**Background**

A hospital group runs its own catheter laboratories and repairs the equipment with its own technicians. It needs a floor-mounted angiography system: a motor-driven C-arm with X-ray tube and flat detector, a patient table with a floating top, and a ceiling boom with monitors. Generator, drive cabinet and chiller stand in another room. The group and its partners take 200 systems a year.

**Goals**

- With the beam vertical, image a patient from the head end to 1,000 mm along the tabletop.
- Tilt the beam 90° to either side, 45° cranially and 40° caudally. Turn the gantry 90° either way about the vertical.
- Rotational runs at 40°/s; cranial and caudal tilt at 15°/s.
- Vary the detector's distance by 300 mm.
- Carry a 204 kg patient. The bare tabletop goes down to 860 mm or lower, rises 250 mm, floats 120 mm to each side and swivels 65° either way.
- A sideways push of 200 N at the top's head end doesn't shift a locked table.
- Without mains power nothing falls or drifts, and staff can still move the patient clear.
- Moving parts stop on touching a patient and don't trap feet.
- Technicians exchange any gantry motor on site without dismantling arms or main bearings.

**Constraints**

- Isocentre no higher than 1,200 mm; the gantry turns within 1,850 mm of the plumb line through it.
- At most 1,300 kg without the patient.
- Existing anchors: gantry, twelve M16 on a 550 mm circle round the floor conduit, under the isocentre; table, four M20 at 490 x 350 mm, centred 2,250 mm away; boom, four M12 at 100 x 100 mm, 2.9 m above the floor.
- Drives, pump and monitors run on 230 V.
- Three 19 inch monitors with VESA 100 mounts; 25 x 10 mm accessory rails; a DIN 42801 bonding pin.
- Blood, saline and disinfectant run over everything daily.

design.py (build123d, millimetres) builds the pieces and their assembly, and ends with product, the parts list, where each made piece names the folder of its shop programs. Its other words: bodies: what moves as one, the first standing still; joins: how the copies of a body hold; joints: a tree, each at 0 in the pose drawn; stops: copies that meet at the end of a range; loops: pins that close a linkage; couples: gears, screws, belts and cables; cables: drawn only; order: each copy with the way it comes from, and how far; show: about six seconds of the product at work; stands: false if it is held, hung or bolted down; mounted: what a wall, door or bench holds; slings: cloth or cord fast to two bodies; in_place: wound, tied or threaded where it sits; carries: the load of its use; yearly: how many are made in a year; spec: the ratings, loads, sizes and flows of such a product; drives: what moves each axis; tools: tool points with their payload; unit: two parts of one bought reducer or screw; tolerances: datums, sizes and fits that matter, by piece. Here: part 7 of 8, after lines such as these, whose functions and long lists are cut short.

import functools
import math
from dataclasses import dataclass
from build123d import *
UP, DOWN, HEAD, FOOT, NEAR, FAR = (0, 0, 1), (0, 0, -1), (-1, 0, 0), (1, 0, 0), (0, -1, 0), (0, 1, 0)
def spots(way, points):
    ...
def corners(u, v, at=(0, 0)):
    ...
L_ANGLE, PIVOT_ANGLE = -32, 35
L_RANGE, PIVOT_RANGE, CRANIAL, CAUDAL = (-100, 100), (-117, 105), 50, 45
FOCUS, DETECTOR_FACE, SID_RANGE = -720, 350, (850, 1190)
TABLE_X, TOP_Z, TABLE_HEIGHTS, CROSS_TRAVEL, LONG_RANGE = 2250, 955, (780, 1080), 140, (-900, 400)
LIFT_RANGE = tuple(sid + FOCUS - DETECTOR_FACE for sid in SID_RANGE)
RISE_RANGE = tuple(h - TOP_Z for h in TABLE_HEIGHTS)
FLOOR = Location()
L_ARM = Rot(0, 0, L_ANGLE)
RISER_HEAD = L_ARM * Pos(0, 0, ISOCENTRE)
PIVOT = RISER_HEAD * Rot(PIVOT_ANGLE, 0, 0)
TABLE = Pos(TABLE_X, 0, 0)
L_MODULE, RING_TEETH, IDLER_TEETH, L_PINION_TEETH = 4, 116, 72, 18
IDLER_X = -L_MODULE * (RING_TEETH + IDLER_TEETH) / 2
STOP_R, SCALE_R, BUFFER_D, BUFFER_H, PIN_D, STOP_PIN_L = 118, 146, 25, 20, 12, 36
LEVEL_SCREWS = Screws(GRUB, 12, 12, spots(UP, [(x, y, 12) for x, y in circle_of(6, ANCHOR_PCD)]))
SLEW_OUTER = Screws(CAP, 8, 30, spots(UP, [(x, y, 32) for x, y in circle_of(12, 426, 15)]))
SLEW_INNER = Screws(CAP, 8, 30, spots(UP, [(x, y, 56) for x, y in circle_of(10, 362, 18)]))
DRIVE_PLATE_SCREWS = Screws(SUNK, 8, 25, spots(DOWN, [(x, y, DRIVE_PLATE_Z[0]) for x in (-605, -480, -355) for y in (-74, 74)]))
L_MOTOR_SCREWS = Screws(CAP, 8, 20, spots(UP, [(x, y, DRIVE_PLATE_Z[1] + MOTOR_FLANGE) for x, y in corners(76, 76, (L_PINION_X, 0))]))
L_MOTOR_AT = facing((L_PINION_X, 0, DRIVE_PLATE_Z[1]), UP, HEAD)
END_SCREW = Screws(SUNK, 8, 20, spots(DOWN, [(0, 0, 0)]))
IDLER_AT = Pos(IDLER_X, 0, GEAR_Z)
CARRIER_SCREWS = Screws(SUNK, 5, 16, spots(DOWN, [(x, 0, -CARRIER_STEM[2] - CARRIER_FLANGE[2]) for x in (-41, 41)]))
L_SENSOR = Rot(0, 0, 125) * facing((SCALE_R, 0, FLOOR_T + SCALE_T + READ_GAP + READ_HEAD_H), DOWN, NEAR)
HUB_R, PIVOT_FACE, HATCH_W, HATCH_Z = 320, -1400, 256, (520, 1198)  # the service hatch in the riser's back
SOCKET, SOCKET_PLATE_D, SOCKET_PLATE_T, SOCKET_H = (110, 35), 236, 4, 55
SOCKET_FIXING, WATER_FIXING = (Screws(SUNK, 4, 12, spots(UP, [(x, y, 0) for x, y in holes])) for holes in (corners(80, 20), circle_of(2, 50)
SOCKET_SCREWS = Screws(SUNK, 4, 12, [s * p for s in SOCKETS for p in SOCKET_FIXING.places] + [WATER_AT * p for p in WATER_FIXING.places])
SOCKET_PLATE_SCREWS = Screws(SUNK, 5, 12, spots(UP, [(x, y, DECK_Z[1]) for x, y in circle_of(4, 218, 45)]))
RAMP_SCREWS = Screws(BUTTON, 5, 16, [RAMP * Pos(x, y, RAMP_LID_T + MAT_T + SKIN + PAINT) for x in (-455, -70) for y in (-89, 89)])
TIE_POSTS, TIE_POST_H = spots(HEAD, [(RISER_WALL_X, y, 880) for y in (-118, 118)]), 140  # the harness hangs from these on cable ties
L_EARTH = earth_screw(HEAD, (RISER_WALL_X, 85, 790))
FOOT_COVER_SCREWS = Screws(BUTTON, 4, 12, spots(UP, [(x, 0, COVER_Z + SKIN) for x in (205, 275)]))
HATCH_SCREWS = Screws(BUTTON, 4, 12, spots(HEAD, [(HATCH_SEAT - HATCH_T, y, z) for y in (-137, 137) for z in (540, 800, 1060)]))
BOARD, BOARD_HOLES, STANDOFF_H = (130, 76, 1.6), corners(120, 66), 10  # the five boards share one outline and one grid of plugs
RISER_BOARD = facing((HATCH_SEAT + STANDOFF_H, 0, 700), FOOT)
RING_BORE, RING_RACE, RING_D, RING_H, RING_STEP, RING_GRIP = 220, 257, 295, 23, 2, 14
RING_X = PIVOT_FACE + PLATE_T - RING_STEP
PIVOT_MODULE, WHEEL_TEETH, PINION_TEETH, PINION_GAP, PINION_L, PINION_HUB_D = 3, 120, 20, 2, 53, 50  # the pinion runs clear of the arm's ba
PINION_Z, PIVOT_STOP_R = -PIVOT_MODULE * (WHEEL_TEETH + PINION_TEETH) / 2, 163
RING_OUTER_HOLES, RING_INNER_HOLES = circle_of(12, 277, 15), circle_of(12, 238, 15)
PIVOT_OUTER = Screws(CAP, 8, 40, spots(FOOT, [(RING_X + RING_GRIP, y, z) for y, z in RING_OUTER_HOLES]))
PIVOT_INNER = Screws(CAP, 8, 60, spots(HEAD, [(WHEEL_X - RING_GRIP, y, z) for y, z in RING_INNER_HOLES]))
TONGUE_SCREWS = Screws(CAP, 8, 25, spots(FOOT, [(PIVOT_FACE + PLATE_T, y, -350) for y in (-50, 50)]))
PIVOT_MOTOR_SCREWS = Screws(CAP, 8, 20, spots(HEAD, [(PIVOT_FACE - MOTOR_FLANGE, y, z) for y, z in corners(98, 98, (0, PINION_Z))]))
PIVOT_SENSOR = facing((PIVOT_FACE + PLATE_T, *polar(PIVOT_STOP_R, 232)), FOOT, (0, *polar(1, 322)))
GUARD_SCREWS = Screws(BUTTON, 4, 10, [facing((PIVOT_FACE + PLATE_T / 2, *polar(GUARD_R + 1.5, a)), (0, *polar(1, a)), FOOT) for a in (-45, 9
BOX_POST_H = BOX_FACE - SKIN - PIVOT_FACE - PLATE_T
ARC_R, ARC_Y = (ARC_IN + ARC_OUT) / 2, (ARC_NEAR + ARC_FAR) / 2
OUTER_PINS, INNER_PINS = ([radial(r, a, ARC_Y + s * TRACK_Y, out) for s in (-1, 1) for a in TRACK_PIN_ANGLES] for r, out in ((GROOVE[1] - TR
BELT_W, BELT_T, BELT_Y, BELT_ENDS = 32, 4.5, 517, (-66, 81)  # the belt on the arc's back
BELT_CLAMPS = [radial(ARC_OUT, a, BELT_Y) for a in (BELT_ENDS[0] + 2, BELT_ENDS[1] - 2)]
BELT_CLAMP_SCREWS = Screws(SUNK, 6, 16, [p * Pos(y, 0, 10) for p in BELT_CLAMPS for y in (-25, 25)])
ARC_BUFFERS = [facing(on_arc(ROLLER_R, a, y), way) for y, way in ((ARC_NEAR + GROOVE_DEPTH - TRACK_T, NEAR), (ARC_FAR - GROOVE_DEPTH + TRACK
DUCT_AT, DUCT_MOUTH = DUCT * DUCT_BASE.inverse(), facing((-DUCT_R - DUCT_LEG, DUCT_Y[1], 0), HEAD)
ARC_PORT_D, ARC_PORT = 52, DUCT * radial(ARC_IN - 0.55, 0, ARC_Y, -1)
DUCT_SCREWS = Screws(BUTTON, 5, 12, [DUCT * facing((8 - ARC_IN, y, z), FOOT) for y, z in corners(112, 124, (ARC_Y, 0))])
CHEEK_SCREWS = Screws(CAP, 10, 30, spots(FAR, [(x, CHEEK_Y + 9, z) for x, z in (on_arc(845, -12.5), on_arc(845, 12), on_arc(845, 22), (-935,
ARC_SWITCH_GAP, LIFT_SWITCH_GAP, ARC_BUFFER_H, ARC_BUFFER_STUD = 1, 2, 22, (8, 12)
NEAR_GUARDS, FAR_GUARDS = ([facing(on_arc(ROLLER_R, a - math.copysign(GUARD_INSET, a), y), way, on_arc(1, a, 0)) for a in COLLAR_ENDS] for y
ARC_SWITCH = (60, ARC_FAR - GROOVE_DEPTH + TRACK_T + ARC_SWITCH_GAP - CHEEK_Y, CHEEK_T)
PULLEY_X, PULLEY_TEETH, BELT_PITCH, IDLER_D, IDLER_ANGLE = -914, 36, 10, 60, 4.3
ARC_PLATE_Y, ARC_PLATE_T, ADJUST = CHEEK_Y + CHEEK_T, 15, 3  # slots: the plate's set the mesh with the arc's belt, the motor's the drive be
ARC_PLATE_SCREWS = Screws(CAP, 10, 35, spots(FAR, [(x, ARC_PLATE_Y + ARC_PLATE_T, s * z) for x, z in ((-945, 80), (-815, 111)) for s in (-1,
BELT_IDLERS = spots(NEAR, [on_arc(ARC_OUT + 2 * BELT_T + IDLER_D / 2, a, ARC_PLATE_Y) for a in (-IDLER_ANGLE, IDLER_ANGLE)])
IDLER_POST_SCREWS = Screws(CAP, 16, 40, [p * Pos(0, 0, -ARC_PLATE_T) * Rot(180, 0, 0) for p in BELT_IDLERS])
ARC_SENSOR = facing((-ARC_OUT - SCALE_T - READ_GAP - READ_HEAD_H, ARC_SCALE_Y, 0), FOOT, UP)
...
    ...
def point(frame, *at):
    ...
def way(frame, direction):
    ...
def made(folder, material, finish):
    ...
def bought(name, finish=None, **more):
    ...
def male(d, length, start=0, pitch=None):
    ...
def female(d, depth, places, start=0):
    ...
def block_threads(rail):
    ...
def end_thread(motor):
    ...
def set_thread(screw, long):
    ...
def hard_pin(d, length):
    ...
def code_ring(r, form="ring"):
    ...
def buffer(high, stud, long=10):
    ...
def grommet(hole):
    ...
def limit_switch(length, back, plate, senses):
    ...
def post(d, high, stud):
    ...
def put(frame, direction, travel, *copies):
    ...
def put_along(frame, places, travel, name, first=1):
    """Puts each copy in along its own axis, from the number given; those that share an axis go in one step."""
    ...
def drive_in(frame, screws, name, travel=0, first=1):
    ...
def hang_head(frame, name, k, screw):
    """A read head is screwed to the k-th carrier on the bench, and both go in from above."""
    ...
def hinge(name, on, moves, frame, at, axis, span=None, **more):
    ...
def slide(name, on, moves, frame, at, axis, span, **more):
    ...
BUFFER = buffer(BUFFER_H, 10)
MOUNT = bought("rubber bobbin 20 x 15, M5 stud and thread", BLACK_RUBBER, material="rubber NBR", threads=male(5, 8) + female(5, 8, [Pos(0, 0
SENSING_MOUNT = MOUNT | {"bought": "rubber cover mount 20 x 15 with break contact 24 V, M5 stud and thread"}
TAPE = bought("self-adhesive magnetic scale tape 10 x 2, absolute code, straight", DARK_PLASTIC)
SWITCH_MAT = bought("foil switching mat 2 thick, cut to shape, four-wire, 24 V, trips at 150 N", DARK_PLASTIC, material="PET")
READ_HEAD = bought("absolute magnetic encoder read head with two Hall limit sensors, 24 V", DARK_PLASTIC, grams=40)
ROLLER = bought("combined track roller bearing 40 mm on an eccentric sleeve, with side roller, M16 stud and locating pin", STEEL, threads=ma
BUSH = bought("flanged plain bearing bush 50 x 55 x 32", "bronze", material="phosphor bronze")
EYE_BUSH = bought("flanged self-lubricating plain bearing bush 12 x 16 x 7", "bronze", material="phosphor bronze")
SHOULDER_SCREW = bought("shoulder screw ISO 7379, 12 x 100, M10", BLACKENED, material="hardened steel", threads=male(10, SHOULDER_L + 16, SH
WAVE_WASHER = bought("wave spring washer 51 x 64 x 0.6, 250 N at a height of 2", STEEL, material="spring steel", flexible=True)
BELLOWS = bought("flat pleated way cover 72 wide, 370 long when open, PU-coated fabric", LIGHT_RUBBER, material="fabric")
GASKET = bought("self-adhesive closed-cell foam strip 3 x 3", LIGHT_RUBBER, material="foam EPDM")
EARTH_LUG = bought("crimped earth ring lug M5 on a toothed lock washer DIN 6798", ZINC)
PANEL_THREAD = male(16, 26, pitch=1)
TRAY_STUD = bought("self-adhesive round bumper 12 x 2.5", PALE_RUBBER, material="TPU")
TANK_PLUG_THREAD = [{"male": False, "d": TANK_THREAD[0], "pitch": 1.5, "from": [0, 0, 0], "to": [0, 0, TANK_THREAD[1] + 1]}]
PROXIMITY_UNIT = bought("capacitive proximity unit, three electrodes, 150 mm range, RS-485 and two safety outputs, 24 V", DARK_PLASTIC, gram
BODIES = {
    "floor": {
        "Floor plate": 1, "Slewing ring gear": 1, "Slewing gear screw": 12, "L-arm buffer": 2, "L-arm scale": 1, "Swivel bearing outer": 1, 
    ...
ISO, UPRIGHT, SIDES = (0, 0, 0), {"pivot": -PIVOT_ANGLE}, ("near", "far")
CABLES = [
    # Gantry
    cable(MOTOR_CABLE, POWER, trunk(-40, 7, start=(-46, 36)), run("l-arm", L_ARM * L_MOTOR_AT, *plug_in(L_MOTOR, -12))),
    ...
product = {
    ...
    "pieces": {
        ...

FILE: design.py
        "Levelling screw": bought(LEVEL_SCREWS.name),
        "Slewing ring gear": bought(SLEWING_RING, STEEL, grams=9000),
        "Slewing ring hub": bought(SLEWING_RING, STEEL, grams=8500, threads=female(8, 28, SLEW_INNER.places, 11)),
        "Slewing gear screw": bought(SLEW_OUTER.name),
        "L-arm buffer": BUFFER,
        "L-arm scale": code_ring(SCALE_R),
        "L-arm": made("l_arm", IRON, WHITE),
        "L-arm stop pin": hard_pin(PIN_D, STOP_PIN_L),
        "L-arm encoder head": READ_HEAD,
        "Sensor screw": bought(sensor_screws(L_SENSOR).name),
        "Head carrier": made("head_carrier", AL6061, ALUMINIUM),
        "Carrier screw": bought(CARRIER_SCREWS.name),
        "Drive plate": made("drive_plate", S355, ZINC),
        "Idler stud": made("idler_stud", C45, BLACKENED),

        "Drive plate screw": bought(DRIVE_PLATE_SCREWS.name),
        "Idler gear": made("idler_gear", GEAR_STEEL, BLACKENED),
        "Idler bearing outer": bought("BEARING 6205"),
        "Idler bearing inner": bought("BEARING 6205"),
        "Idler washer": made("end_washer", S235, ZINC),
        "Idler screw": bought(END_SCREW.name),
        "Slewing hub screw": bought(SLEW_INNER.name),
        "L-arm gearmotor": bought(L_GEARMOTOR, BLACK, grams=7000),
        "L-arm gearmotor shaft": bought(L_GEARMOTOR, STEEL, threads=end_thread(L_MOTOR)),
        "L-arm pinion": made("l_arm_pinion", GEAR_STEEL, BLACKENED),
        "L-arm pinion washer": made("end_washer", S235, ZINC),
        "L-arm pinion screw": bought(END_SCREW.name),
        "L-arm gearmotor screw": bought(L_MOTOR_SCREWS.name),
        "Socket plate": made("socket_plate", S235, ZINC),
        "Floor socket": bought("modular bulkhead connector, six modules, IP67, keyed, with earth", GREY, grams=600, threads=female(4, 9.4, SOCKET_FIXING.places, SOCKET_PLATE_T)),
        "Water coupling": bought("four-way dry-break coolant coupling block, 6 bar", STAINLESS, grams=350, threads=female(4, 9.4, WATER_FIXING.places, SOCKET_PLATE_T)),
        "Floor socket screw": bought(SOCKET_SCREWS.name),
        "Socket plate screw": bought(SOCKET_PLATE_SCREWS.name),
        "Ramp lid": made("ramp_lid", S235, ZINC),
        "Deck mat": SWITCH_MAT | {"grams": 500},
        "Ramp mat": SWITCH_MAT | {"grams": 220},
        "Foot cover seal": bought("self-adhesive silicone lip seal profile 24 x 8, by the metre", LIGHT_RUBBER, material="silicone"),
        "Foot cover": made("foot_cover", ABS, WHITE),
        "Foot cover screw": bought(FOOT_COVER_SCREWS.name, WHITE),
        "Ramp screw": bought(RAMP_SCREWS.name, WHITE),
        "Pivot plate": made("pivot_plate", S235, DARK),
        "Pivot plate dowel": bought("ISO2338 6x20"),
        "Pivot plate screw": bought(TONGUE_SCREWS.name),
        "Pivot buffer": BUFFER,
        "Pivot encoder head": READ_HEAD,
        "Pivot bearing outer": bought(PIVOT_BEARING, STEEL, grams=2600),
        "Pivot bearing inner": bought(PIVOT_BEARING, STEEL, grams=2400),
        "Pivot bearing screw": bought(PIVOT_OUTER.name),
        "Pivot guard": made("pivot_guard", DC01, DARK),
        "Pivot guard screw": bought(GUARD_SCREWS.name, DARK),
        "Pinion box post": post(5, BOX_POST_H, 8),
        "Pinion box": made("pinion_box", ABS, DARK),
        "Pinion box screw": bought(BOX_SCREWS.name, DARK),
        "Pivot wheel": made("pivot_wheel", GEAR_STEEL, BLACKENED),
        "Pivot stop pin": hard_pin(PIN_D, STOP_PIN_L),
        "Pivot scale": code_ring(PIVOT_STOP_R, "segment"),
        "Offset arm": made("offset_arm", A356, BLUE),
        "Offset arm screw": bought(PIVOT_INNER.name),
        "Pivot gearmotor": bought(PIVOT_GEARMOTOR, BLACK, grams=14000),
        "Pivot gearmotor shaft": bought(PIVOT_GEARMOTOR, STEEL, threads=end_thread(PIVOT_MOTOR)),
        "Pivot pinion": made("pivot_pinion", GEAR_STEEL, BLACKENED),
        "Pivot pinion washer": made("pivot_washer", S235, ZINC),
        "Pivot pinion screw": bought(END_SCREW.name),
        "Pivot gearmotor screw": bought(PIVOT_MOTOR_SCREWS.name),
        "Earth lug": EARTH_LUG,
        "Earth screw": bought(L_EARTH.name),
        "Harness tie post": post(8, TIE_POST_H, 12),
        "Riser hatch": made("riser_hatch", AL5052, BLUE),
        "Riser board post": post(3, STANDOFF_H, 5),
        "Gantry board": made("gantry_board", FR4, GREEN),
        "Board screw": bought(board_screws(RISER_BOARD).name),
        "Riser cap mount": MOUNT,
        "Riser hatch screw": bought(HATCH_SCREWS.name),
        "Riser cap": made("riser_cap", ABS, BLUE),
        "Riser cap screw": bought(CAP_SCREWS.name),
        "Near track roller": ROLLER,
        "Roller nut": bought("ISO4035 M16x1.5"),
        "Roller pocket plug": bought("ribbed flat-oval plug 80 x 35", BLUE_PLASTIC, material="TPE"),
        "Groove guard": made("groove_guard", POM, WHITE_PLASTIC),
        "Groove guard screw": bought(guard_screws([]).name),
        "Cheek dowel": bought("ISO2338 10x30"),
        "C-arc": made("c_arc", AL6061, WHITE),
        "Side track": made("side_track", SPRING_STEEL, STEEL),
        "Outer track": made("outer_track", SPRING_STEEL, STEEL),
        "Inner track": made("inner_track", SPRING_STEEL, STEEL),
        "Outer track pin": bought("ISO2338 4x16"),
        "Inner track pin": bought("ISO2338 4x26"),
        "Arc end dowel": bought("ISO2338 8x24"),
        "Arc buffer": buffer(ARC_BUFFER_H, *ARC_BUFFER_STUD),
        "Arc belt": bought("toothed belt T10, 32 wide, steel cord, open length", LIGHT_RUBBER, material="TPU", grams=280),
        "Arc scale": bought("self-adhesive flexible magnetic scale tape 10 x 2, absolute code", DARK_PLASTIC),
        "Belt clamp": bought("belt clamping plate T10, 32 wide", ALUMINIUM, material=AL6061),
        "Belt clamp screw": bought(BELT_CLAMP_SCREWS.name),
        "Collar cheek": made("collar_cheek", AL6061, BLUE),
        "Far track roller": ROLLER,
        "Arc limit switch": limit_switch(*ARC_SWITCH, "flush, 2 mm range on ferrous metal only"),
        "Cheek hose fitting": bought("snap-in fitting for a 54 mm corrugated hose, 64 mm hole", DARK_PLASTIC, material="TPE"),
        "Hose guide": bought("sliding holder for a 54 mm corrugated hose on a 12 mm steel stalk, M8 stud", WHITE, grams=260, threads=male(8, 14)),
        "Cheek grommet": grommet(SMALL_PORT_D),
        "Cheek screw": bought(CHEEK_SCREWS.name),
        "Arc drive plate": made("arc_drive_plate", S355, BLUE),
        "Arc gearmotor": bought(ARC_GEARMOTOR, BLACK, grams=5000, threads=female(6, THREAD_DEPTH, motor_holes(ARC_MOTOR))),
        "Arc gearmotor shaft": bought(ARC_GEARMOTOR, STEEL),
        "Arc gearmotor screw": bought(ARC_MOTOR_SCREWS.name),
        "Arc pulley": bought(f"double-flanged toothed pulley T10, {PULLEY_TEETH} teeth, bore 20", ALUMINIUM, material=AL6061, threads=set_thread(ARC_SET_SCREW, 36)),
        "Arc pulley set screw": bought(ARC_SET_SCREW.name),
        "Belt idler post": made("belt_idler_post", C45, BLACKENED),
        "Belt idler post screw": bought(IDLER_POST_SCREWS.name),
        "Shoe post": made("shoe_post", AL6061, ALUMINIUM),
        "Shoe post screw": bought(SHOE_POST_SCREWS.name),
        "Belt shoe": made("belt_shoe", AL6061, ALUMINIUM),
        "Belt shoe screw": bought(SHOE_SCREWS.name),
        "Arc encoder head": READ_HEAD,
        "Belt idler axle": bought(BELT_IDLER, STEEL, threads=male(12, 18)),
        "Belt idler": bought(BELT_IDLER, STEEL),
        "Arc drive belt": bought("double-sided toothed belt T10, 16 wide, nylon-faced, endless", BLACK_RUBBER, material="TPU", grams=45),
        "Arc drive plate screw": bought(ARC_PLATE_SCREWS.name),
        "Arc grommet": grommet(ARC_PORT_D),
        "Cable duct": made("cable_duct", A356, WHITE),
        "Cable duct screw": bought(DUCT_SCREWS.name, DARK),
        "Duct hose fitting": bought("snap-in fitting for a 54 mm corrugated hose, 80 mm hole", WHITE_PLASTIC, material="TPE"),
        "Tube elbow": made("tube_elbow", A356, WHITE),
        "Tube elbow screw": bought(ELBOW_SCREWS.name),
        "Elbow lid": made("elbow_lid", AL5052, WHITE),
        "Elbow lid screw": bought(ELBOW_LID_SCREWS.name),
        "Tube cradle": made("tube_cradle", S235, ZINC),
        "Tube cradle screw": bought(CRADLE_SCREWS.name),
        "X-ray tube": bought("rotating-anode X-ray tube in its lead-lined housing, 100 kW, 0.3 mm focus, with stator and thermal switch", OFF_WHITE, grams=32000, threads=female(8, 15, TUBE_SCREWS.places, CRADLE_T) + female(5, 9.6, BOWL_MOUNTS[:2])),
        "X-ray tube screw": bought(TUBE_SCREWS.name),
        "High-voltage tank": bought("oil-filled high-voltage tank, 125 kV, with filament transformers, kV divider, mA shunt and two plugs for the tube", GREY, grams=14000, threads=[{"male": True, "d": TANK_THREAD[0], "pitch": 1.5, "from": point(p, 0, 0, 0), "to": point(p, 0, 0, TANK_THREAD[1])} for p in TANK_SOCKETS] + female(8, 15, TANK_SCREWS.places, CRADLE_T) + female(5, 9.6, BOWL_MOUNTS[2:])),
        "Tank screw": bought(TANK_SCREWS.name),
        "Tank power plug": bought("angled circular plug M30, keyed, two poles of 10 mm2 and earth, 630 V", ZINC, grams=220, threads=TANK_PLUG_THREAD),
        "Tank control plug": bought("angled circular plug M30, keyed, nine poles and screen", ZINC, grams=180, threads=TANK_PLUG_THREAD),
        "Cradle port liner": bought("push-in oval rubber grommet for an 86 x 58 hole", BLACK_RUBBER, material="rubber EPDM"),
        "Heat exchanger": bought("oil-to-water heat exchanger with pump 230 V 120 W, flow and temperature switches", STAINLESS, grams=5000),
        "Heat exchanger screw": bought(COOLER_SCREWS.name),
        "Collimator": bought("X-ray collimator with contour and copper filters", GREY, grams=14000, threads=female(5, 9.6, BELL_MOUNTS) + female(4, 9.4, sensor_screws(TUBE_PROXIMITY).places, 12)),
        "Collimator screw": bought(COLLIMATOR_SCREWS.name),
        "Proximity unit": PROXIMITY_UNIT,
        "Tube bell mount": SENSING_MOUNT,
        "Tube bowl mount": SENSING_MOUNT,
        "Tube bell cover": made("tube_bell_cover", ABS, WHITE),
        "Tube bell screw": bought(BELL_SCREWS.name),
        "Tube contact band": bought("pressure-sensitive safety edge, closed ring", BLUE_RUBBER, material="rubber EPDM"),
        "Collimator cap": made("collimator_cap", ABS, WHITE),
        "Collimator cap plug": bought("blanking plug for a 10.5 mm hole", WHITE_PLASTIC, material="TPE"),
        "Tube bowl cover": made("tube_bowl_cover", ABS, BLUE),
        "Tube bowl screw": bought(BOWL_SCREWS.name),
        "Arc head": made("arc_head", AL6061, ALUMINIUM),
        "Arc head screw": bought(HEAD_SCREWS.name),
        "Trim weight": made("trim_weight", S235, ZINC),
        "End weight": made("end_weight", S235, ZINC),
        "Trim weight screw": bought(WEIGHT_SCREWS.name),
        "Arc cap": made("arc_cap", AL5052, WHITE),
        "Arc cap screw": bought(ARC_CAP_SCREWS.name, DARK),
        "Arc bumper": made("arc_bumper", PETG, BLUE_PLASTIC),
        "Lift plate": made("lift_plate", AL6061, ALUMINIUM),
        "Lift rail": bought(GUIDE_20, STEEL),
        "Lift rail screw": bought(LIFT_RAIL_SCREWS.name),
        "Lift rail block": bought(GUIDE_20, STEEL, threads=block_threads(RAIL_20)),
        "Lift limit switch": limit_switch(*LIFT_SWITCH, "4 mm range on all metals"),
        "Lift ball screw": bought(LIFT_BALL_SCREW, STEEL),
        "Lift ball nut": bought(LIFT_BALL_SCREW, STEEL),
        "Lift screw support": bought(LIFT_BALL_SCREW, BLACKENED),
        "Nut block": made("nut_block", AL6061, ALUMINIUM),
        "Lift nut screw": bought(NUT_SCREWS.name),
        "Lift screw end support": bought(LIFT_BALL_SCREW, BLACKENED, threads=female(3, 10.5, moved(Pos(0, 0, 12.5), SCREW_BRAKE_SCREWS).places, SCREW_BRAKE[1] - 3.5)),
        "Lift screw brake": bought(SAFETY_BRAKE, BLACK, grams=240),
        "Lift screw brake hub": bought(SAFETY_BRAKE, STEEL, grams=40),
        "Lift brake screw": bought(SCREW_BRAKE_SCREWS.name),
        "Lift screw pulley": bought("double-flanged toothed pulley 5M, 40 teeth, bore 10", ALUMINIUM, material=AL6061, threads=set_thread(LIFT_SET_SCREWS[1], 25)),
        "Lift screw set screw": bought(LIFT_SET_SCREWS[1].name),
        "Lift support screw": bought(SUPPORT_SCREWS.name),
        "Lift motor bracket": made("lift_motor_bracket", AL6061, ALUMINIUM),
        "Lift bracket screw": bought(LIFT_BRACKET_SCREWS.name),
        "Lift motor": bought(LIFT_SERVO, BLACK, grams=1200, threads=female(5, 14, spots(DOWN, [(x, y, 0) for x, y in corners(50, 50)]))),
        "Lift motor rotor": bought(LIFT_SERVO, STEEL),
        "Lift motor pulley": bought("double-flanged toothed pulley 5M, 14 teeth, bore 10", ALUMINIUM, material=AL6061, threads=set_thread(LIFT_SET_SCREWS[0], 4.3)),
        "Lift motor set screw": bought(LIFT_SET_SCREWS[0].name),
        "Lift motor screw": bought(LIFT_MOTOR_SCREWS.name),
        "Lift belt": bought("toothed belt 5M, 15 wide", BLACK_RUBBER, material="rubber CR", grams=20),
        "Board post": post(3, STANDOFF_H, 6),
        "Lift board": made("lift_board", FR4, GREEN),
        "Lift carriage plate": made("lift_carriage_plate", AL6061, ALUMINIUM),
        "Lift block screw": bought(LIFT_BLOCK_SCREWS.name),
        "Nut block screw": bought(NUT_BLOCK_SCREWS.name),
        "Hood back post": post(5, BACK_POST_H, 8),
        "Hood back": made("hood_back", AL5052, WHITE),
        "Hood back screw": bought(BACK_SCREWS.name),
        "Hood bumper": made("hood_bumper", EPDM, DARK_RUBBER),
        "Lower bellows": BELLOWS,
        "Upper bellows": BELLOWS,
        "Lift carriage screw": bought(CARRIAGE_SCREWS.name),
        "Flat detector": bought("flat-panel X-ray detector 205 x 205 with scatter grid, water-cooled", GREY, grams=12000, threads=female(6, 13, DETECTOR_SCREWS.places, TRAY_T)),
        "Detector skirt": made("detector_skirt", ABS, BLUE),
        "Skirt gasket": GASKET,
        "Detector tray": made("detector_tray", AL5052, WHITE),
        "Hood sole": made("hood_sole", AL5052, WHITE),
        "Hood sole screw": bought(SOLE_SCREWS.name),
        "Detector screw": bought(DETECTOR_SCREWS.name),
        "Detector contact strip": bought("pressure-sensitive contact strip, closed frame", BLACK_RUBBER, material="rubber EPDM"),
        "Detector side edge": bought("self-adhesive hollow safety edge 8 x 27, closed ring", BLACK_RUBBER, material="rubber EPDM", grams=150),
        "Detector rim": made("detector_rim", ABS, BLUE),
        "Cable box post": post(4, CABLE_BOX_POST_H, 6),
        "Cable box": made("cable_box", AL5052, WHITE),
        "Cable box screw": bought(CABLE_BOX_SCREWS.name),
        "Detector tray screw": bought(TRAY_SCREWS.name),
        "Lift hood": made("lift_hood", ABS, WHITE),
        "Hood block": made("hood_block", ABS, WHITE_PLASTIC),
        "Hood rim": made("hood_rim", AL6063, WHITE),
        "Detector key": bought("self-adhesive membrane rocker key, 24 V", BLUE_RUBBER, material="silicone", grams=10),
        "Hood screw": bought(HOOD_SCREWS.name),
        "Turntable": made("turntable", S355, ZINC),
        "Swivel stop pin": bought("ISO2338 20x40"),
        "Swivel encoder head": READ_HEAD,
        "Swivel bearing outer": bought(SWIVEL_BEARING, STEEL, grams=2700, threads=female(8, RING_H, spots(DOWN, [(x, y, 0) for x, y in RING_OUTER_HOLES]))),
        "Swivel bearing inner": bought(SWIVEL_BEARING, STEEL, grams=2400),
        "Turntable screw": bought(SWIVEL_INNER.name),
        "Table base": made("table_base", S235, ZINC),
        "Swivel scale": code_ring(SWIVEL_SCALE_R),
        "Index sector": made("index_sector", S355, ZINC),
        "Index bush": bought("hardened conical locating bush 18 x 15 for a 12 mm tapered index bolt", STEEL, material="hardened steel"),
        "Index sector screw": bought(SECTOR_SCREWS.name),
        "Plinth post": post(4, PLINTH_POST_H, 8),
        "Plinth": made("plinth", DC01, BLUE),
        "Plinth screw": bought(PLINTH_SCREWS.name),
        "Swivel bearing screw": bought(SWIVEL_OUTER.name),
        "Swivel lock": bought(SWIVEL_LOCK, BLACKENED, grams=500, threads=male(20, TURNTABLE_T)),
        "Swivel lock bolt": bought(SWIVEL_LOCK, STEEL, grams=100),
        "Turntable grommet": grommet(PORT_D),
        "Table socket": bought("surface-mounted connector IP65 with power, motor, signal and earth contacts, keyed", GREY, grams=250),
        "Table socket screw": bought(TABLE_SOCKET_SCREWS.name),
        "Table gearmotor": bought(JACK_GEARMOTOR, BLACK, grams=10000),
        "Table gearmotor hub": bought(JACK_GEARMOTOR, STEEL, threads=set_thread(JACK_SET_SCREW, 14)),
        "Table gearmotor screw": bought(JACK_SCREWS.name),
        "Column foot": made("column_foot", S355, GREY),
        "Column": made("column", S355, GREY),
        "Column grommet": grommet(PORT_D),
        "Column rail": bought(ROLLER_GUIDE, STEEL),
        "Column rail screw": bought(RISE_RAIL_SCREWS.name),
        "Column rail block": bought(ROLLER_GUIDE, STEEL, threads=block_threads(ROLLER_RAIL_25)),
        "Column screw": bought(COLUMN_SCREWS.name),
        "Table board": made("table_board", FR4, GREEN),
        "Table prop": bought(f"threaded rod M{PROP_D} x {PROP_Z[1] - PROP_Z[0]}, steel 8.8", ZINC, threads=male(PROP_D, -PROP_Z[0], -PROP_Z[1])),
        "Table prop nut": bought("ISO4032 M20"),
        "Table ball screw": bought(JACK_BALL_SCREW, STEEL),
        "Table ball nut": bought(JACK_BALL_SCREW, STEEL),
        "Table screw set screw": bought(JACK_SET_SCREW.name),
        "Yoke": made("yoke", S235, ZINC),
        "Yoke shim": made("yoke_shim", S304, STAINLESS),
        "Table nut screw": bought(JACK_NUT_SCREWS.name),
        "Side plate near": made("side_plate_near", S235, ZINC),
        "Side plate far": made("side_plate_far", S235, ZINC),
        "Column block screw": bought(RISE_BLOCK_SCREWS.name),
        "Yoke screw": bought(YOKE_SCREWS.name),
        "Head plate": made("head_plate", S235, ZINC),
        "Deck post": post(5, DECK_POST_H, 8),
        "Cover deck": made("cover_deck", AL5052, DARK),
        "Deck kerb": bought("self-adhesive closed-cell foam strip 6 x 12", DARK_RUBBER, material="foam EPDM"),
        "Cover deck screw": bought(DECK_SCREWS.name),
        "Head plate screw": bought(HEAD_PLATE_SCREWS.name),
        "Head plate gland": bought("push-in membrane cable entry IP65 for a 50 mm hole, six cables, raised collar", BLACK_RUBBER, material="TPE"),
        "Cross rail": bought(GUIDE_25, STEEL),
        "Cross rail screw": bought(CROSS_RAIL_SCREWS.name),
        "Cross rail block": bought(GUIDE_25, STEEL, threads=block_threads(RAIL_25)),
        "Cross brake rail": bought(BRAKED_GUIDE, STEEL),
        "Cross brake": bought(BRAKED_GUIDE, STEEL, grams=1600, threads=block_threads(RAIL_25)),
        "Cross scale": TAPE,
        "Pedestal lip": bought("soft silicone sealing profile 6 x 31, by the metre, notched", PALE_RUBBER, material="silicone"),
        "Cross buffer": BUFFER,
        "Saddle": made("saddle", S355, ZINC),
        "Cross stop pin": bought("ISO2338 20x45"),
        "Long rail block": bought(GUIDE_25, STEEL, threads=block_threads(RAIL_25)),
        "Long brake": bought(BRAKED_GUIDE, STEEL, grams=1600, threads=block_threads(RAIL_25)),
        "Long stop pin": bought("ISO2338 20x40"),
        "Saddle encoder head": READ_HEAD,
        "Saddle grommet": grommet(SADDLE_PORT_D),
        "Long block screw": bought(LONG_BLOCK_SCREWS.name),
        "Cross block screw": bought(CROSS_BLOCK_SCREWS.name),
        "Chain trough": made("chain_trough", DC01, ZINC),
        "Chain trough screw": bought(TROUGH_SCREWS.name),
        "Frame beam near": made("frame_beam_near", AL6063, PALE),
        "Frame end bar": made("frame_end_bar", AL6061, PALE),
        "Frame beam far": made("frame_beam_far", AL6063, PALE),
        "Long rail": bought(BRAKED_GUIDE, STEEL),
        "Long rail screw": bought(LONG_RAIL_SCREWS.name),
        "Tabletop": bought("carbon-fibre sandwich tabletop for 204 kg", CARBON, grams=22000, threads=female(8, 22, TOP_SCREWS.places, FRAME_T) + female(5, 9.6, [CHAIN_POST])),
        "Tabletop screw": bought(TOP_SCREWS.name),
        "Long scale": TAPE,
        "Chain post": post(5, CHAIN_POST_H, 8),
        "Frame head bar": made("frame_end_bar", AL6061, PALE),
        "End bar screw": bought(END_BAR_SCREWS.name),
        "Long buffer": BUFFER,
        "Rail outrigger": made("rail_outrigger", S304, STAINLESS),
        "Outrigger screw": bought(OUTRIGGER_SCREWS.name, STAINLESS),
        "Short rail post": made("short_rail_post", S304, STAINLESS),
        "Side rail post": made("side_rail_post", S304, STAINLESS),
        "Side rail": made("side_rail", S304, STAINLESS),
        "Side rail screw": bought(SIDE_RAIL_SCREWS.name, STAINLESS),
        "Rail tip screw": bought(RAIL_TIP_SCREWS.name, STAINLESS),
        "Mattress": bought("covered foam table mattress", MATTRESS, material="foam", grams=4000),
        "Blue cover near": made("blue_cover_near", DC01, BLUE),
        "Blue cover joiner": made("joiner", S235, ZINC),
        "Blue seam screw": bought(half_of(BLUE_JOINER_SCREWS, -1).name, BLUE),
        "Blue cover far": made("blue_cover_far", DC01, BLUE),
        "Lock release knob": bought("pull knob with Bowden cable, M16 panel bush", RED_PLASTIC, grams=40, threads=PANEL_THREAD),
        "Footswitch socket": bought("keyed panel socket M16 with plug, IP67, six contacts", BLACK, grams=35, threads=PANEL_THREAD),
        "Bonding stud": bought("equipotential bonding stud DIN 42801, M16 panel thread", ZINC, grams=45, threads=PANEL_THREAD),
        "Far cover nut": bought("ISO4035 M16x1"),
        "Blue cover screw": bought(BLUE_SCREWS.name, BLUE),
        "Grey cover near": made("grey_cover_near", DC01, PALE),
        "Grey cover joiner": made("joiner", S235, ZINC),
        "Grey seam screw": bought(half_of(GREY_JOINER_SCREWS, -1).name, PALE),
        "Grey cover far": made("grey_cover_far", DC01, PALE),
        "Grey cover screw": bought(GREY_SCREWS.name, PALE),
        "Top cover near": made("top_cover_near", DC01, PALE),
        "Top cover far": made("top_cover_far", DC01, PALE),
        "Top cover screw": bought(TIER_SCREWS.name, PALE),
        "Footswitch": bought("two-pedal X-ray footswitch, hold to run, IPX8, 24 V", GREY, grams=1500),
        "Panel tray": made("panel_tray", ABS, WHITE),
        "Panel grommet": grommet(CONTROL_PORT_D),
        "Control board post": post(3, STANDOFF_H, 6),
        "Control board nut": bought("ISO4032 M3"),
        "Panel board": made("panel_board", FR4, GREEN),
        "Panel gasket": GASKET,
        "Panel lid": made("panel_lid", ABS, WHITE),
        "Panel boss": made("lid_boss", ABS, WHITE_PLASTIC),
        "Collimator stick": bought("Hall-effect joystick with turning knob and gaiter, 5 V", BLUE_PLASTIC, grams=90, threads=PANEL_THREAD),
        "Emergency stop button": bought("emergency stop button 16 mm, two break contacts, 24 V 2 A", RED_PLASTIC, grams=25, threads=PANEL_THREAD),
        "Panel nut": bought("ISO4035 M16x1"),
        "Panel keypad": bought("self-adhesive membrane keypad", DARK_RUBBER, material="silicone", grams=10),
        "Tray stud": TRAY_STUD,
        "Panel clamp": made("rail_clamp", AL6061, GREY),
        "Control lid screw": bought(on_clamps(PANEL_L, BOSS_SCREWS).name),
        "Control clamp screw": bought(on_clamps(PANEL_L, CLAMP_SCREW).name),
        "Stick box tray": made("stick_box_tray", ABS, WHITE),
        "Stick box grommet": grommet(CONTROL_PORT_D),
        "Stick box board": made("stick_box_board", FR4, GREEN),
        "Stick box gasket": GASKET,
        "Stick box lid": made("stick_box_lid", ABS, WHITE),
        "Stick box boss": made("lid_boss", ABS, WHITE_PLASTIC),

        "Joystick": bought("Hall-effect joystick, 5 V, hold to run", BLUE_PLASTIC, grams=50, threads=PANEL_THREAD),
        "Pan grip": bought("panning grip with brake-release switch", BLUE_PLASTIC, grams=140, threads=PANEL_THREAD),
        "Joystick nut": bought("ISO4035 M16x1"),
        "Guard hoop": made("guard_hoop", S304, STAINLESS),
        "Front guard": made("front_guard", S304, STAINLESS),
        "Guard top nut": bought("ISO4032 M5", STAINLESS),
        "Guard nut": bought("ISO4032 M5", STAINLESS),
        "Stick box clamp": made("rail_clamp", AL6061, GREY),
        "Ceiling flange": made("ceiling_flange", S235, PALE),
        "Ceiling stub": made("ceiling_stub", S235, PALE),
        "Stub spindle": made("spindle", S355, STEEL),
        "Boom wave washer": WAVE_WASHER,
        "Boom head": made("knuckle", AL6061, PALE),
        "Boom head bush": BUSH,
        "Boom stop pin": hard_pin(BOOM_PIN_D, BOOM_PIN_L),
        "Stub retainer": made("retainer", S355, DARK),
        "Retainer screw": bought(RETAINER_SCREWS.name),
        "Stub grommet": grommet(SPINDLE_BORE),
        "Boom earth lug": EARTH_LUG,
        "Boom earth screw": bought(BOOM_EARTH.name),
        "Boom link": made("boom_link", S235, ZINC),
        "Gas spring near": bought(GAS_SPRING, BLACK, grams=700),
        "Gas spring rod near": bought(GAS_SPRING, STEEL, grams=300),
        "Gas spring far": bought(GAS_SPRING, BLACK, grams=700),
        "Gas spring rod far": bought(GAS_SPRING, STEEL, grams=300),
        "Link spacer": made("link_spacer", S235, ZINC),
        "Boom head link pin": hard_pin(PIN_D, 80),
        "Drop knuckle": made("knuckle", AL6061, BLUE),
        "Knuckle bush": BUSH,
        "Monitor stop pin": hard_pin(BOOM_PIN_D, BOOM_PIN_L),
        "Knuckle spacer": made("link_spacer", S235, ZINC),
        "Knuckle outer spacer": made("link_spacer", S235, ZINC),
        "Knuckle link pin": hard_pin(PIN_D, 80),
        "Boom arm near": made("boom_arm_near", S235, PALE),
        "Boom arm far": made("boom_arm_far", S235, PALE),
        "Boom arm grommet": grommet(BOOM_PORT_D),
        "Eye bush": EYE_BUSH,
        "Boom arm earth screw": bought(ARM_EARTH.name),
        "Boom head pin": SHOULDER_SCREW,
        "Boom pin nut": bought("ISO7040 M10"),
        "Knuckle pin": SHOULDER_SCREW,
        "Boom pin set screw": bought(PIN_SET_SCREW.name),
        "Gas spring collar": bought("shaft collar DIN 705 A12", ZINC, grams=25, threads=female(6, 5, COLLAR_SCREW.places, 3)),
        "Gas spring pin": hard_pin(PIN_D, 100),
        "Boom lift stop pin": hard_pin(PIN_D, 100),
        "Gas spring collar screw": bought(COLLAR_SCREWS.name),
        "Monitor beam": made("monitor_beam", S235, PALE),
        "Monitor plate": made("monitor_plate", S235, PALE),
        "Monitor handle": made("monitor_handle", S235, PALE),
        "Monitor stem": made("monitor_stem", S235, DARK),
        "Drop tube": made("drop_tube", S235, BLUE),
        "Drop spindle": made("spindle", S355, STEEL),
        "Handle plug": bought("ribbed tube plug 28 x 2", DARK_PLASTIC, material="TPE"),
        "Stem plug": bought("ribbed tube plug 70 x 4 with cable grommet", DARK_PLASTIC, material="TPE"),
        "Drop retainer": made("retainer", S355, BLUE),
        "Drop grommet": grommet(SPINDLE_BORE),
        "Monitor": bought(LCD, GREY_PLASTIC, grams=4500, threads=female(4, 8, MONITOR_SCREWS.places[4:8], VESA_T)),
        "Monitor screen": bought(LCD, "black plastic", grams=1000),
        "Monitor screw": bought(MONITOR_SCREWS.name),
    },
    "bodies": {body: moving_with(body) for body in BODIES} | {f"belt idler {k + 1}": [copy] for k, copy in enumerate(each("Belt idler"))},
    "joins": [
        *[[a, b, "press"] for name, b in (
            ("Idler stud", "Drive plate-1"), ("Idler bearing outer", "Idler gear-1"), ("Cheek dowel", "Offset arm-1"), ("Pivot plate dowel", "L-arm-1"), ("Arc end dowel", "C-arc-1"), ("Index bush", "Index sector-1"),
            ("Boom head bush", "Boom head-1"), ("Knuckle bush", "Drop knuckle-1"), ("Gas spring pin", "Boom arm near-1"), ("Gas spring pin", "Boom arm far-1")) for a in each(name)],
        *[[bush, f"Boom arm {SIDES[k // 2]}-1", "press"] for k, bush in enumerate(each("Eye bush"))],
        # An m6 pin can be loose in an H7 hole, so those that nothing else traps are set with anaerobic retaining compound
        *[[a, b, "glue"] for name, b in (
            ("Outer track pin", "C-arc-1"), ("Inner track pin", "C-arc-1"), ("Long stop pin", "Saddle-1"),
            ("L-arm stop pin", "L-arm-1"), ("Pivot stop pin", "Pivot wheel-1"), ("Cross stop pin", "Saddle-1"), ("Swivel stop pin", "Turntable-1"),
            ("Boom stop pin", "Boom head-1"), ("Monitor stop pin", "Drop knuckle-1"), ("Boom head link pin", "Boom head-1"), ("Knuckle link pin", "Drop knuckle-1"),
            ("Boom lift stop pin", "Boom arm near-1"), ("Boom lift stop pin", "Boom arm far-1")) for a in each(name)],
        # Plugs, hose fittings and grommets hold by their ribs or lips
        *[[a, b, "press"] for name, b in (
            ("Roller pocket plug", "Offset arm-1"), ("Cheek hose fitting", "Collar cheek-1"), ("Cheek grommet", "Collar cheek-1"), ("Duct hose fitting", "Cable duct-1"), ("Collimator cap plug", "Collimator cap-1"),
            ("Turntable grommet", "Turntable-1"), ("Column grommet", "Column-1"), ("Head plate gland", "Head plate-1"), ("Saddle grommet", "Saddle-1"), ("Panel grommet", "Panel tray-1"), ("Stick box grommet", "Stick box tray-1"),
            ("Arc grommet", "C-arc-1"), ("Cradle port liner", "Tube cradle-1"), ("Stub grommet", "Stub retainer-1"), ("Drop grommet", "Drop retainer-1"), ("Handle plug", "Monitor handle-1"), ("Stem plug", "Monitor stem-1"), ("Boom arm grommet", "Boom arm near-1")) for a in each(name)],
        # The hood's rim and the arc's belt lie in elastic adhesive; tapes, keys and gaskets are self-adhesive
        *[[a, b, "glue"] for name, b in (
            ("Deck mat", "L-arm-1"), ("Ramp mat", "Ramp lid-1"), ("Foot cover seal", "L-arm-1"), ("Arc scale", "C-arc-1"), ("L-arm scale", "Floor plate-1"), ("Pivot scale", "Pivot wheel-1"), ("Side track", "C-arc-1"), ("Outer track", "C-arc-1"), ("Inner track", "C-arc-1"), ("Arc belt", "C-arc-1"),
            ("Tube contact band", "Tube bell cover-1"), ("Collimator cap", "Tube contact band-1"), ("Arc bumper", "Arc cap-1"), ("Hood bumper", "Hood back-1"), ("Hood block", "Lift hood-1"), ("Hood rim", "Lift hood-1"), ("Detector key", "Lift hood-1"),
            ("Detector contact strip", "Flat detector-1"), ("Detector side edge", "Flat detector-1"), ("Detector rim", "Detector contact strip-1"), ("Stick box boss", "Stick box lid-1"), ("Panel boss", "Panel lid-1"),
            ("Lower bellows", "Hood back-1"), ("Upper bellows", "Hood back-1"), ("Lower bellows", "Arc head-1"), ("Upper bellows", "Arc head-1"),
            ("Swivel scale", "Table base-1"), ("Cross scale", "Head plate-1"), ("Long scale", "Frame beam far-1"), ("Pedestal lip", "Head plate-1"), ("Deck kerb", "Cover deck-1"),
            ("Skirt gasket", "Detector skirt-1"), ("Stick box gasket", "Stick box tray-1"), ("Panel gasket", "Panel tray-1"), ("Panel keypad", "Panel lid-1")) for a in each(name)],
        *[[stud, f"{('Panel', 'Stick box')[k // 2]} tray-1", "glue"] for k, stud in enumerate(each("Tray stud"))],
        ["Table prop-1", "Turntable-1", "glue"],  # retaining compound in the thread, so that the rod doesn't turn with its nut
        # MIG fillet welds; the boom arm's seam is a butt weld, ground flush
        *[[a, b, "weld"] for name, b in (
            ("Column", "Column foot-1"), ("Boom arm near", "Boom arm far-1"), ("Ceiling stub", "Ceiling flange-1"), ("Stub spindle", "Ceiling stub-1"), ("Monitor plate", "Monitor beam-1"), ("Monitor handle", "Monitor beam-1"),
            ("Monitor stem", "Monitor beam-1"), ("Drop tube", "Monitor stem-1"), ("Drop spindle", "Drop tube-1")) for a in each(name)],
        ["Mattress-1", "Tabletop-1", "rests"],
    ],
    "joints": [
        # The controller reads every axis of gantry and table, and brakes before the C-arm would meet the table; proximity units and contacts on the covers guard the patient, and mats in the foot the staff
        hinge("l-arm", "floor", "l-arm", FLOOR, (0, 0, 29), UP, [a - L_ANGLE for a in L_RANGE]),
        hinge("l idler", "l-arm", "l idler", L_ARM, (IDLER_X, 0, IDLER_BEARING_Z + 7), UP),
        hinge("l pinion", "l-arm", "l pinion", L_ARM * L_MOTOR_AT, ISO, UP),
        hinge("pivot", "l-arm", "offset arm", PIVOT, (RING_X + 8, 0, 0), FOOT, [a - PIVOT_ANGLE for a in PIVOT_RANGE]),
        hinge("pivot pinion", "l-arm", "pivot pinion", RISER_HEAD, (PIVOT_FACE, 0, PINION_Z), FOOT),
        hinge("arc", "offset arm", "arc", PIVOT, (0, ARC_Y, 0), FAR, (-CRANIAL, CAUDAL)),
        hinge("arc pulley", "offset arm", "arc pulley", PIVOT, (PULLEY_X, ARC_PLATE_Y - 60, 0), FAR),
        *[hinge(f"belt idler {k + 1}", "offset arm", f"belt idler {k + 1}", PIVOT * p, (0, 0, ARC_PLATE_Y - BELT_Y), DOWN) for k, p in enumerate(BELT_IDLERS)],
        slide("detector lift", "arc", "lift", PIVOT, (0, LIFT_FACE, CARRIAGE_Z), UP, LIFT_RANGE),
        hinge("lift screw", "lift", "lift screw", PIVOT, (0, LIFT_SCREW_Y, SUPPORT_Z[0]), UP),
        hinge("lift rotor", "lift", "lift rotor", PIVOT, LIFT_MOTOR, UP),
        # Swivel and top move in any pose of the gantry, but have their whole travel only with the C-arm upright
        hinge("table swivel", "floor", "column", TABLE, (0, 0, SWIVEL_Z + 8), UP, (-SWIVEL, SWIVEL), after=UPRIGHT | {"swivel lock": LOCK_STROKE}, holds_by=["Swivel lock bolt-1", "Index bush-6"]),
        slide("swivel lock", "column", "lock bolt", TABLE * LOCK_AT, ISO, UP, (0, LOCK_STROKE)),
        slide("table lift", "column", "carriage", TABLE, (COLUMN_X, 0, 364), UP, RISE_RANGE),
        hinge("jack screw", "column", "jack screw", TABLE * JACK_AT, (0, 0, 80), UP),
        slide("top crosswise", "carriage", "saddle", TABLE, (SADDLE_X, 0, SADDLE_Z - 20), FAR, (-CROSS_TRAVEL, CROSS_TRAVEL), after=UPRIGHT, holds_by=["Cross brake-1", "Cross brake rail-1"]),
        slide("top lengthwise", "saddle", "top", TABLE, (SADDLE_X, 0, FRAME_Z - 15), FOOT, LONG_RANGE, after=UPRIGHT, holds_by=["Long brake-1", "Long rail-2"]),
        hinge("boom swivel", "floor", "boom head", BOOM_HEAD, (0, 0, KNUCKLE_H / 2), UP, (-BOOM_SWIVEL, BOOM_SWIVEL), holds_by=["Boom wave washer-1", "Boom head bush-2"]),
        hinge("boom lift", "boom head", "boom arm", BOOM, ISO, FAR, [a - BOOM_SLOPE for a in BOOM_LIFT], holds_by=["Gas spring near-1", "Gas spring rod near-1"]),
        hinge("boom link", "boom head", "boom link", LINK, ISO, FAR),
        hinge("knuckle", "boom arm", "knuckle", BOOM, (BOOM_L, 0, 0), FAR),
        *[hinge(f"strut {name}", "boom head", f"strut {name}", strut, ISO, FOOT) for name, strut in zip(SIDES, STRUTS)],
        *[slide(f"strut rod {name}", f"strut {name}", f"strut rod {name}", strut, (0, 0, 220), UP, (-40, 40)) for name, strut in zip(SIDES, STRUTS)],
        hinge("monitor swivel", "knuckle", "monitors", KNUCKLE, (0, 0, KNUCKLE_H / 2), UP, (-BOOM_SWIVEL, BOOM_SWIVEL), holds_by=["Boom wave washer-2", "Knuckle bush-1"]),
    ],
    "slings": [[copy, "lift", "arc"] for copy in each("Lower bellows", "Upper bellows")],
    "loops": [
        {"between": ["knuckle", "boom link"], "at": point(LINK, BOOM_L, 0, 0), "axis": way(LINK, FAR)},
        *[{"between": ["boom arm", f"strut rod {name}"], "at": point(strut, 0, 0, STRUT_L), "axis": way(BOOM, FAR)} for name, strut in zip(SIDES, STRUTS)],
    ],
    "stops": [
        *[{"joint": "table swivel", "at": s * SWIVEL, "between": ["Swivel stop pin-1", "Index sector-1"]} for s in (-1, 1)],
        *[{"joint": "top crosswise", "at": s * CROSS_TRAVEL, "between": ["Cross stop pin-1", copy]} for s, copy in zip((-1, 1), each("Cross buffer"))],
        {"joint": "top lengthwise", "at": LONG_RANGE[1], "between": ["Long buffer-1", "Long stop pin-1"]},
        {"joint": "top lengthwise", "at": LONG_RANGE[0], "between": ["Long buffer-3", "Long stop pin-1"]},
        *[{"joint": "boom lift", "at": a - BOOM_SLOPE, "between": ["Boom lift stop pin-1", "Boom head-1"]} for a in BOOM_LIFT],
    ],
    "couples": [
        {"follows": "l idler", "drive": "l-arm", "ratio": RING_TEETH / IDLER_TEETH, "between": ["Idler gear-1", "Slewing ring gear-1"]},
        {"follows": "l pinion", "drive": "l idler", "ratio": -IDLER_TEETH / L_PINION_TEETH, "between": ["L-arm pinion-1", "Idler gear-1"]},
        {"follows": "pivot pinion", "drive": "pivot", "ratio": -WHEEL_TEETH / PINION_TEETH, "between": ["Pivot pinion-1", "Pivot wheel-1"]},
        {"follows": "arc pulley", "drive": "arc", "between": ["Arc pulley-1", "Arc belt-1"], "belt": "Arc drive belt-1", "crossed": True},
        *[{"follows": f"belt idler {k + 1}", "drive": "arc pulley", "between": [copy, "Arc pulley-1"], "belt": "Arc drive belt-1"} for k, copy in enumerate(each("Belt idler"))],
        {"follows": "lift screw", "drive": "detector lift", "ratio": 360 / 5, "between": ["Lift ball screw-1", "Lift ball nut-1"], "unit": True},
        {"follows": "lift rotor", "drive": "lift screw", "between": ["Lift motor pulley-1", "Lift screw pulley-1"], "belt": "Lift belt-1"},
        {"follows": "jack screw", "drive": "table lift", "ratio": -360 / 5, "between": ["Table ball screw-1", "Table ball nut-1"], "unit": True},
    ],
    "drives": [
        {"joint": "l-arm", "by": ["L-arm gearmotor-1", "L-arm gearmotor shaft-1"], "rated": 400, "peak": 430, "speed": 10, "brake": True},
        {"joint": "pivot", "by": ["Pivot gearmotor-1", "Pivot gearmotor shaft-1"], "rated": 950, "peak": 2000, "speed": 40, "brake": True},
        {"joint": "arc", "by": ["Arc gearmotor-1", "Arc gearmotor shaft-1"], "rated": 800, "peak": 1400, "speed": 15, "brake": True},
        {"joint": "detector lift", "by": ["Lift motor-1", "Lift motor rotor-1"], "rated": 1000, "peak": 2500, "speed": 85, "brake": True},
        {"joint": "table lift", "by": ["Table gearmotor-1", "Table gearmotor hub-1"], "rated": 8000, "peak": 16000, "speed": 20, "brake": True},
    ],
    "tools": [{"on": "Flat detector-1", "at": point(PIVOT, 0, 0, DETECTOR_FACE), "payload_kg": 0}, {"on": "Tabletop-1", "at": point(TABLE, -1350, 0, TOP_Z), "payload_kg": 204}],
    "cables": CABLES,
    # Every screw in metal goes in with medium thread lock, but for the earth screws, which sit on toothed washers; the compound isn't listed
    "order": [
        put(FLOOR, UP, 100, "Floor plate-1"),
        *drive_in(FLOOR, LEVEL_SCREWS, "Levelling screw"),
        put(L_ARM, UP, 100, "Slewing ring gear-1", "Slewing ring hub-1"),
        *drive_in(FLOOR, SLEW_OUTER, "Slewing gear screw"),
        put(FLOOR, UP, 40, *each("L-arm buffer")),
        put(FLOOR, UP, 60, "L-arm scale-1"),
        {"group": "l-arm", "steps": [
            put(L_ARM, UP, 100, "L-arm-1"),
            put(L_ARM, DOWN, 40, "L-arm stop pin-1"),
            {"group": "l-arm drive", "steps": [
                put(L_ARM, UP, 50, "Drive plate-1"),
                put(L_ARM, UP, 80, "Idler stud-1"),
            ]},
            put(L_ARM, DOWN, 200, "@l-arm drive"),
            *drive_in(L_ARM, DRIVE_PLATE_SCREWS, "Drive plate screw"),
            {"group": "idler", "steps": [
                put(L_ARM, UP, 50, "Idler gear-1"),
                put(L_ARM, DOWN, 50, "Idler bearing outer-1", "Idler bearing inner-1"),
            ]},
            put(L_ARM, DOWN, 80, "@idler"),
            put(L_ARM, DOWN, 30, "Idler washer-1"),
            *drive_in(L_ARM * IDLER_AT, END_SCREW, "Idler screw"),
        ]},
        put(L_ARM, UP, 150, "@l-arm"),
        *drive_in(L_ARM, SLEW_INNER, "Slewing hub screw"),
        *hang_head(L_ARM * L_SENSOR, "L-arm", 1, 1),
        {"group": "l-arm motor", "steps": [
            put(L_ARM, UP, 100, "L-arm gearmotor-1", "L-arm gearmotor shaft-1"),
            put(L_ARM, DOWN, 60, "L-arm pinion-1"),
            put(L_ARM, DOWN, 30, "L-arm pinion washer-1"),
            *drive_in(L_ARM * L_PINION_AT, END_SCREW, "L-arm pinion screw"),
        ]},
        {"put": ["@l-arm motor"], "path": [way(L_ARM, move) for move in L_MOTOR_WAY]},
        *drive_in(L_ARM, L_MOTOR_SCREWS, "L-arm gearmotor screw"),
        {"group": "socket", "steps": [
            put(L_ARM, UP, 50, "Socket plate-1"),
            put(L_ARM, DOWN, 80, *each("Floor socket", "Water coupling")),
            *drive_in(L_ARM, SOCKET_SCREWS, "Floor socket screw"),
        ]},
        put(L_ARM, UP, 100, "@socket"),
        *drive_in(L_ARM, SOCKET_PLATE_SCREWS, "Socket plate screw"),
        put(L_ARM, UP, 50, "Ramp lid-1"),
        put(L_ARM, UP, 50, "Deck mat-1", "Ramp mat-1"),
        put(L_ARM, UP, 260, "Foot cover-1"),
        *drive_in(L_ARM, FOOT_COVER_SCREWS, "Foot cover screw"),
        *drive_in(L_ARM, RAMP_SCREWS, "Ramp screw"),
        put(L_ARM, UP, 30, "Foot cover seal-1"),
        put(RISER_HEAD, FOOT, 40, *each("Pivot plate dowel")),
        put(RISER_HEAD, FOOT, 100, "Pivot plate-1"),
        *drive_in(RISER_HEAD, TONGUE_SCREWS, "Pivot plate screw"),
        put(RISER_HEAD, FOOT, 40, *each("Pivot buffer")),
        put(RISER_HEAD, FOOT, 40, "Pivot encoder head-1"),
        *drive_in(RISER_HEAD, sensor_screws(PIVOT_SENSOR), "Sensor screw", first=3),
        put(PIVOT, FOOT, 80, "Pivot bearing outer-1", "Pivot bearing inner-1"),
        *drive_in(RISER_HEAD, PIVOT_OUTER, "Pivot bearing screw"),
        put(RISER_HEAD, FOOT, 100, "Pivot guard-1"),
        *drive_in(RISER_HEAD, GUARD_SCREWS, "Pivot guard screw"),
        put(RISER_HEAD, FOOT, 40, *each("Pinion box post")),
        put(RISER_HEAD, FOOT, 100, "Pinion box-1"),
        *drive_in(RISER_HEAD, BOX_SCREWS, "Pinion box screw"),
        {"group": "pivot wheel", "steps": [
            put(PIVOT, FOOT, 50, "Pivot wheel-1"),
            put(PIVOT, HEAD, 40, "Pivot stop pin-1"),
            put(PIVOT, HEAD, 40, "Pivot scale-1"),
        ]},
        put(PIVOT, FOOT, 100, "@pivot wheel"),
        put(PIVOT, FOOT, 100, "Offset arm-1"),
        *drive_in(PIVOT, PIVOT_INNER, "Offset arm screw", 330),
        {"group": "pivot motor", "steps": [
            put(RISER_HEAD, HEAD, 100, "Pivot gearmotor-1", "Pivot gearmotor shaft-1"),
            put(RISER_HEAD, FOOT, 60, "Pivot pinion-1"),
            put(RISER_HEAD, FOOT, 30, "Pivot pinion washer-1"),
            *drive_in(RISER_HEAD * PIVOT_PINION_AT, END_SCREW, "Pivot pinion screw"),
        ]},
        put(RISER_HEAD, HEAD, 400, "@pivot motor"),
        *drive_in(RISER_HEAD, PIVOT_MOTOR_SCREWS, "Pivot gearmotor screw"),
        put(L_ARM * L_EARTH.places[0], UP, 20, "Earth lug-1"),
        *drive_in(L_ARM, L_EARTH, "Earth screw"),
        put(L_ARM, HEAD, 220, *each("Harness tie post")),
        {"group": "hatch", "steps": [
            put(L_ARM, HEAD, 50, "Riser hatch-1"),
            put(L_ARM, FOOT, 30, *each("Riser board post")),
            put(L_ARM, FOOT, 30, "Gantry board-1"),
            *drive_in(L_ARM, board_screws(RISER_BOARD), "Board screw"),
            put(L_ARM, HEAD, 30, *each("Riser cap mount")),
        ]},
        put(L_ARM, HEAD, 80, "@hatch"),
        *drive_in(L_ARM, HATCH_SCREWS, "Riser hatch screw"),
        put(L_ARM, HEAD, 300, "Riser cap-1"),
        *drive_in(L_ARM, CAP_SCREWS, "Riser cap screw"),
        put(PIVOT, FAR, 260, *each("Near track roller")),
        put(PIVOT, NEAR, 50, *each("Roller nut")[:4]),
        put(PIVOT, NEAR, 30, *each("Roller pocket plug")),
        put(PIVOT, FAR, 260, *each("Groove guard")[:2]),
        *drive_in(PIVOT, guard_screws(NEAR_GUARDS), "Groove guard screw"),
        put(PIVOT, FAR, 40, *each("Cheek dowel")),
        {"group": "arc", "steps": [
            put(PIVOT, FAR, 100, "C-arc-1"),
            put(PIVOT, NEAR, 60, "Side track-1"),
            put(PIVOT, FAR, 60, "Side track-2"),
            put(PIVOT, NEAR, 60, "Outer track-1"),
            put(PIVOT, FAR, 60, "Outer track-2"),
            put(PIVOT, NEAR, 60, "Inner track-1"),
            put(PIVOT, FAR, 60, "Inner track-2"),
            *put_along(PIVOT, OUTER_PINS, 40, "Outer track pin"),
            *put_along(PIVOT, INNER_PINS, 40, "Inner track pin"),
            *put_along(PIVOT, ELBOW_DOWELS + HEAD_DOWELS, 30, "Arc end dowel"),
            *put_along(PIVOT, ARC_BUFFERS, 50, "Arc buffer"),
            put(PIVOT, HEAD, 500, "Arc belt-1", "Arc scale-1"),
            *put_along(PIVOT, BELT_CLAMPS, 40, "Belt clamp"),
            *drive_in(PIVOT, BELT_CLAMP_SCREWS, "Belt clamp screw"),
        ]},
        put(PIVOT, FAR, 260, "@arc"),
        {"group": "cheek", "steps": [
            put(PIVOT, FAR, 50, "Collar cheek-1"),
            put(PIVOT, NEAR, 50, *each("Far track roller")),
            put(PIVOT, FAR, 30, *each("Roller nut")[4:8]),
            put(PIVOT, NEAR, 50, *each("Groove guard")[2:4]),
            *drive_in(PIVOT, guard_screws(FAR_GUARDS), "Groove guard screw", first=5),
            put(PIVOT, FAR, 70, *each("Arc limit switch")),
            put(PIVOT * CHEEK_EARTH.places[0], UP, 20, "Earth lug-2"),
            *drive_in(PIVOT, CHEEK_EARTH, "Earth screw", first=2),
            put(PIVOT, FAR, 30, "Cheek hose fitting-1"),
            put(PIVOT * HOSE_GUIDE, UP, 30, "Hose guide-1"),
            put(PIVOT, FAR, 30, "Cheek grommet-1"),
        ]},
        put(PIVOT, FAR, 200, "@cheek"),
        *drive_in(PIVOT, CHEEK_SCREWS, "Cheek screw"),
        {"group": "arc drive", "steps": [
            put(PIVOT, FAR, 50, "Arc drive plate-1"),
            put(PIVOT, NEAR, 100, "Arc gearmotor-1", "Arc gearmotor shaft-1"),
            *drive_in(PIVOT, ARC_MOTOR_SCREWS, "Arc gearmotor screw"),
            put(PIVOT, NEAR, 60, "Arc pulley-1"),
            *drive_in(PIVOT * ARC_PULLEY_AT, ARC_SET_SCREW, "Arc pulley set screw", 55),
            put(PIVOT, NEAR, 50, *each("Belt idler post")),
            *drive_in(PIVOT, IDLER_POST_SCREWS, "Belt idler post screw"),
            put(PIVOT, NEAR, 100, "Shoe post-1"),
            *drive_in(PIVOT, SHOE_POST_SCREWS, "Shoe post screw"),
            put(PIVOT, FOOT, 40, "Arc encoder head-1"),
            *drive_in(PIVOT, sensor_screws(ARC_SENSOR), "Sensor screw", first=5),
            put(PIVOT, NEAR, 50, *each("Belt idler axle", "Belt idler")),
            put(PIVOT, NEAR, 50, "Belt shoe-1"),
            *drive_in(PIVOT, SHOE_SCREWS, "Belt shoe screw"),
            *[{"put": [copy], "in_place": "wound"} for copy in each("Arc drive belt")],
        ]},
        put(PIVOT, FAR, 200, "@arc drive"),
        *drive_in(PIVOT, ARC_PLATE_SCREWS, "Arc drive plate screw"),
        put(PIVOT * ARC_PORT, UP, 30, "Arc grommet-1"),
        put(PIVOT, DUCT_WAY, 250, "Cable duct-1"),
        *drive_in(PIVOT, DUCT_SCREWS, "Cable duct screw"),
        put(PIVOT * DUCT_AT * DUCT_MOUTH, UP, 30, "Duct hose fitting-1"),
        put(PIVOT, ALONG_END, 100, "Tube elbow-1"),
        *[{"put": [copy], "path": [way(PIVOT, move) for move in ELBOW_SCREW_WAY]} for copy in each("Tube elbow screw")],
        put(PIVOT, DOWN, 40, "Elbow lid-1"),
        *drive_in(PIVOT, ELBOW_LID_SCREWS, "Elbow lid screw"),
        put(PIVOT, NEAR, 60, "Tube cradle-1"),
        *drive_in(PIVOT, CRADLE_SCREWS, "Tube cradle screw"),
        put(PIVOT, NEAR, 30, "Cradle port liner-1"),
        put(PIVOT * CRADLE_EARTH.places[0], UP, 20, "Earth lug-3"),
        *drive_in(PIVOT, CRADLE_EARTH, "Earth screw", first=3),
        {"group": "tube unit", "steps": [
            put(PIVOT, DOWN, 100, "X-ray tube-1"),
            put(PIVOT, FAR, HV_DEPTH + 30, "High-voltage tank-1"),
        ]},
        put(PIVOT, DOWN, 200, "@tube unit"),
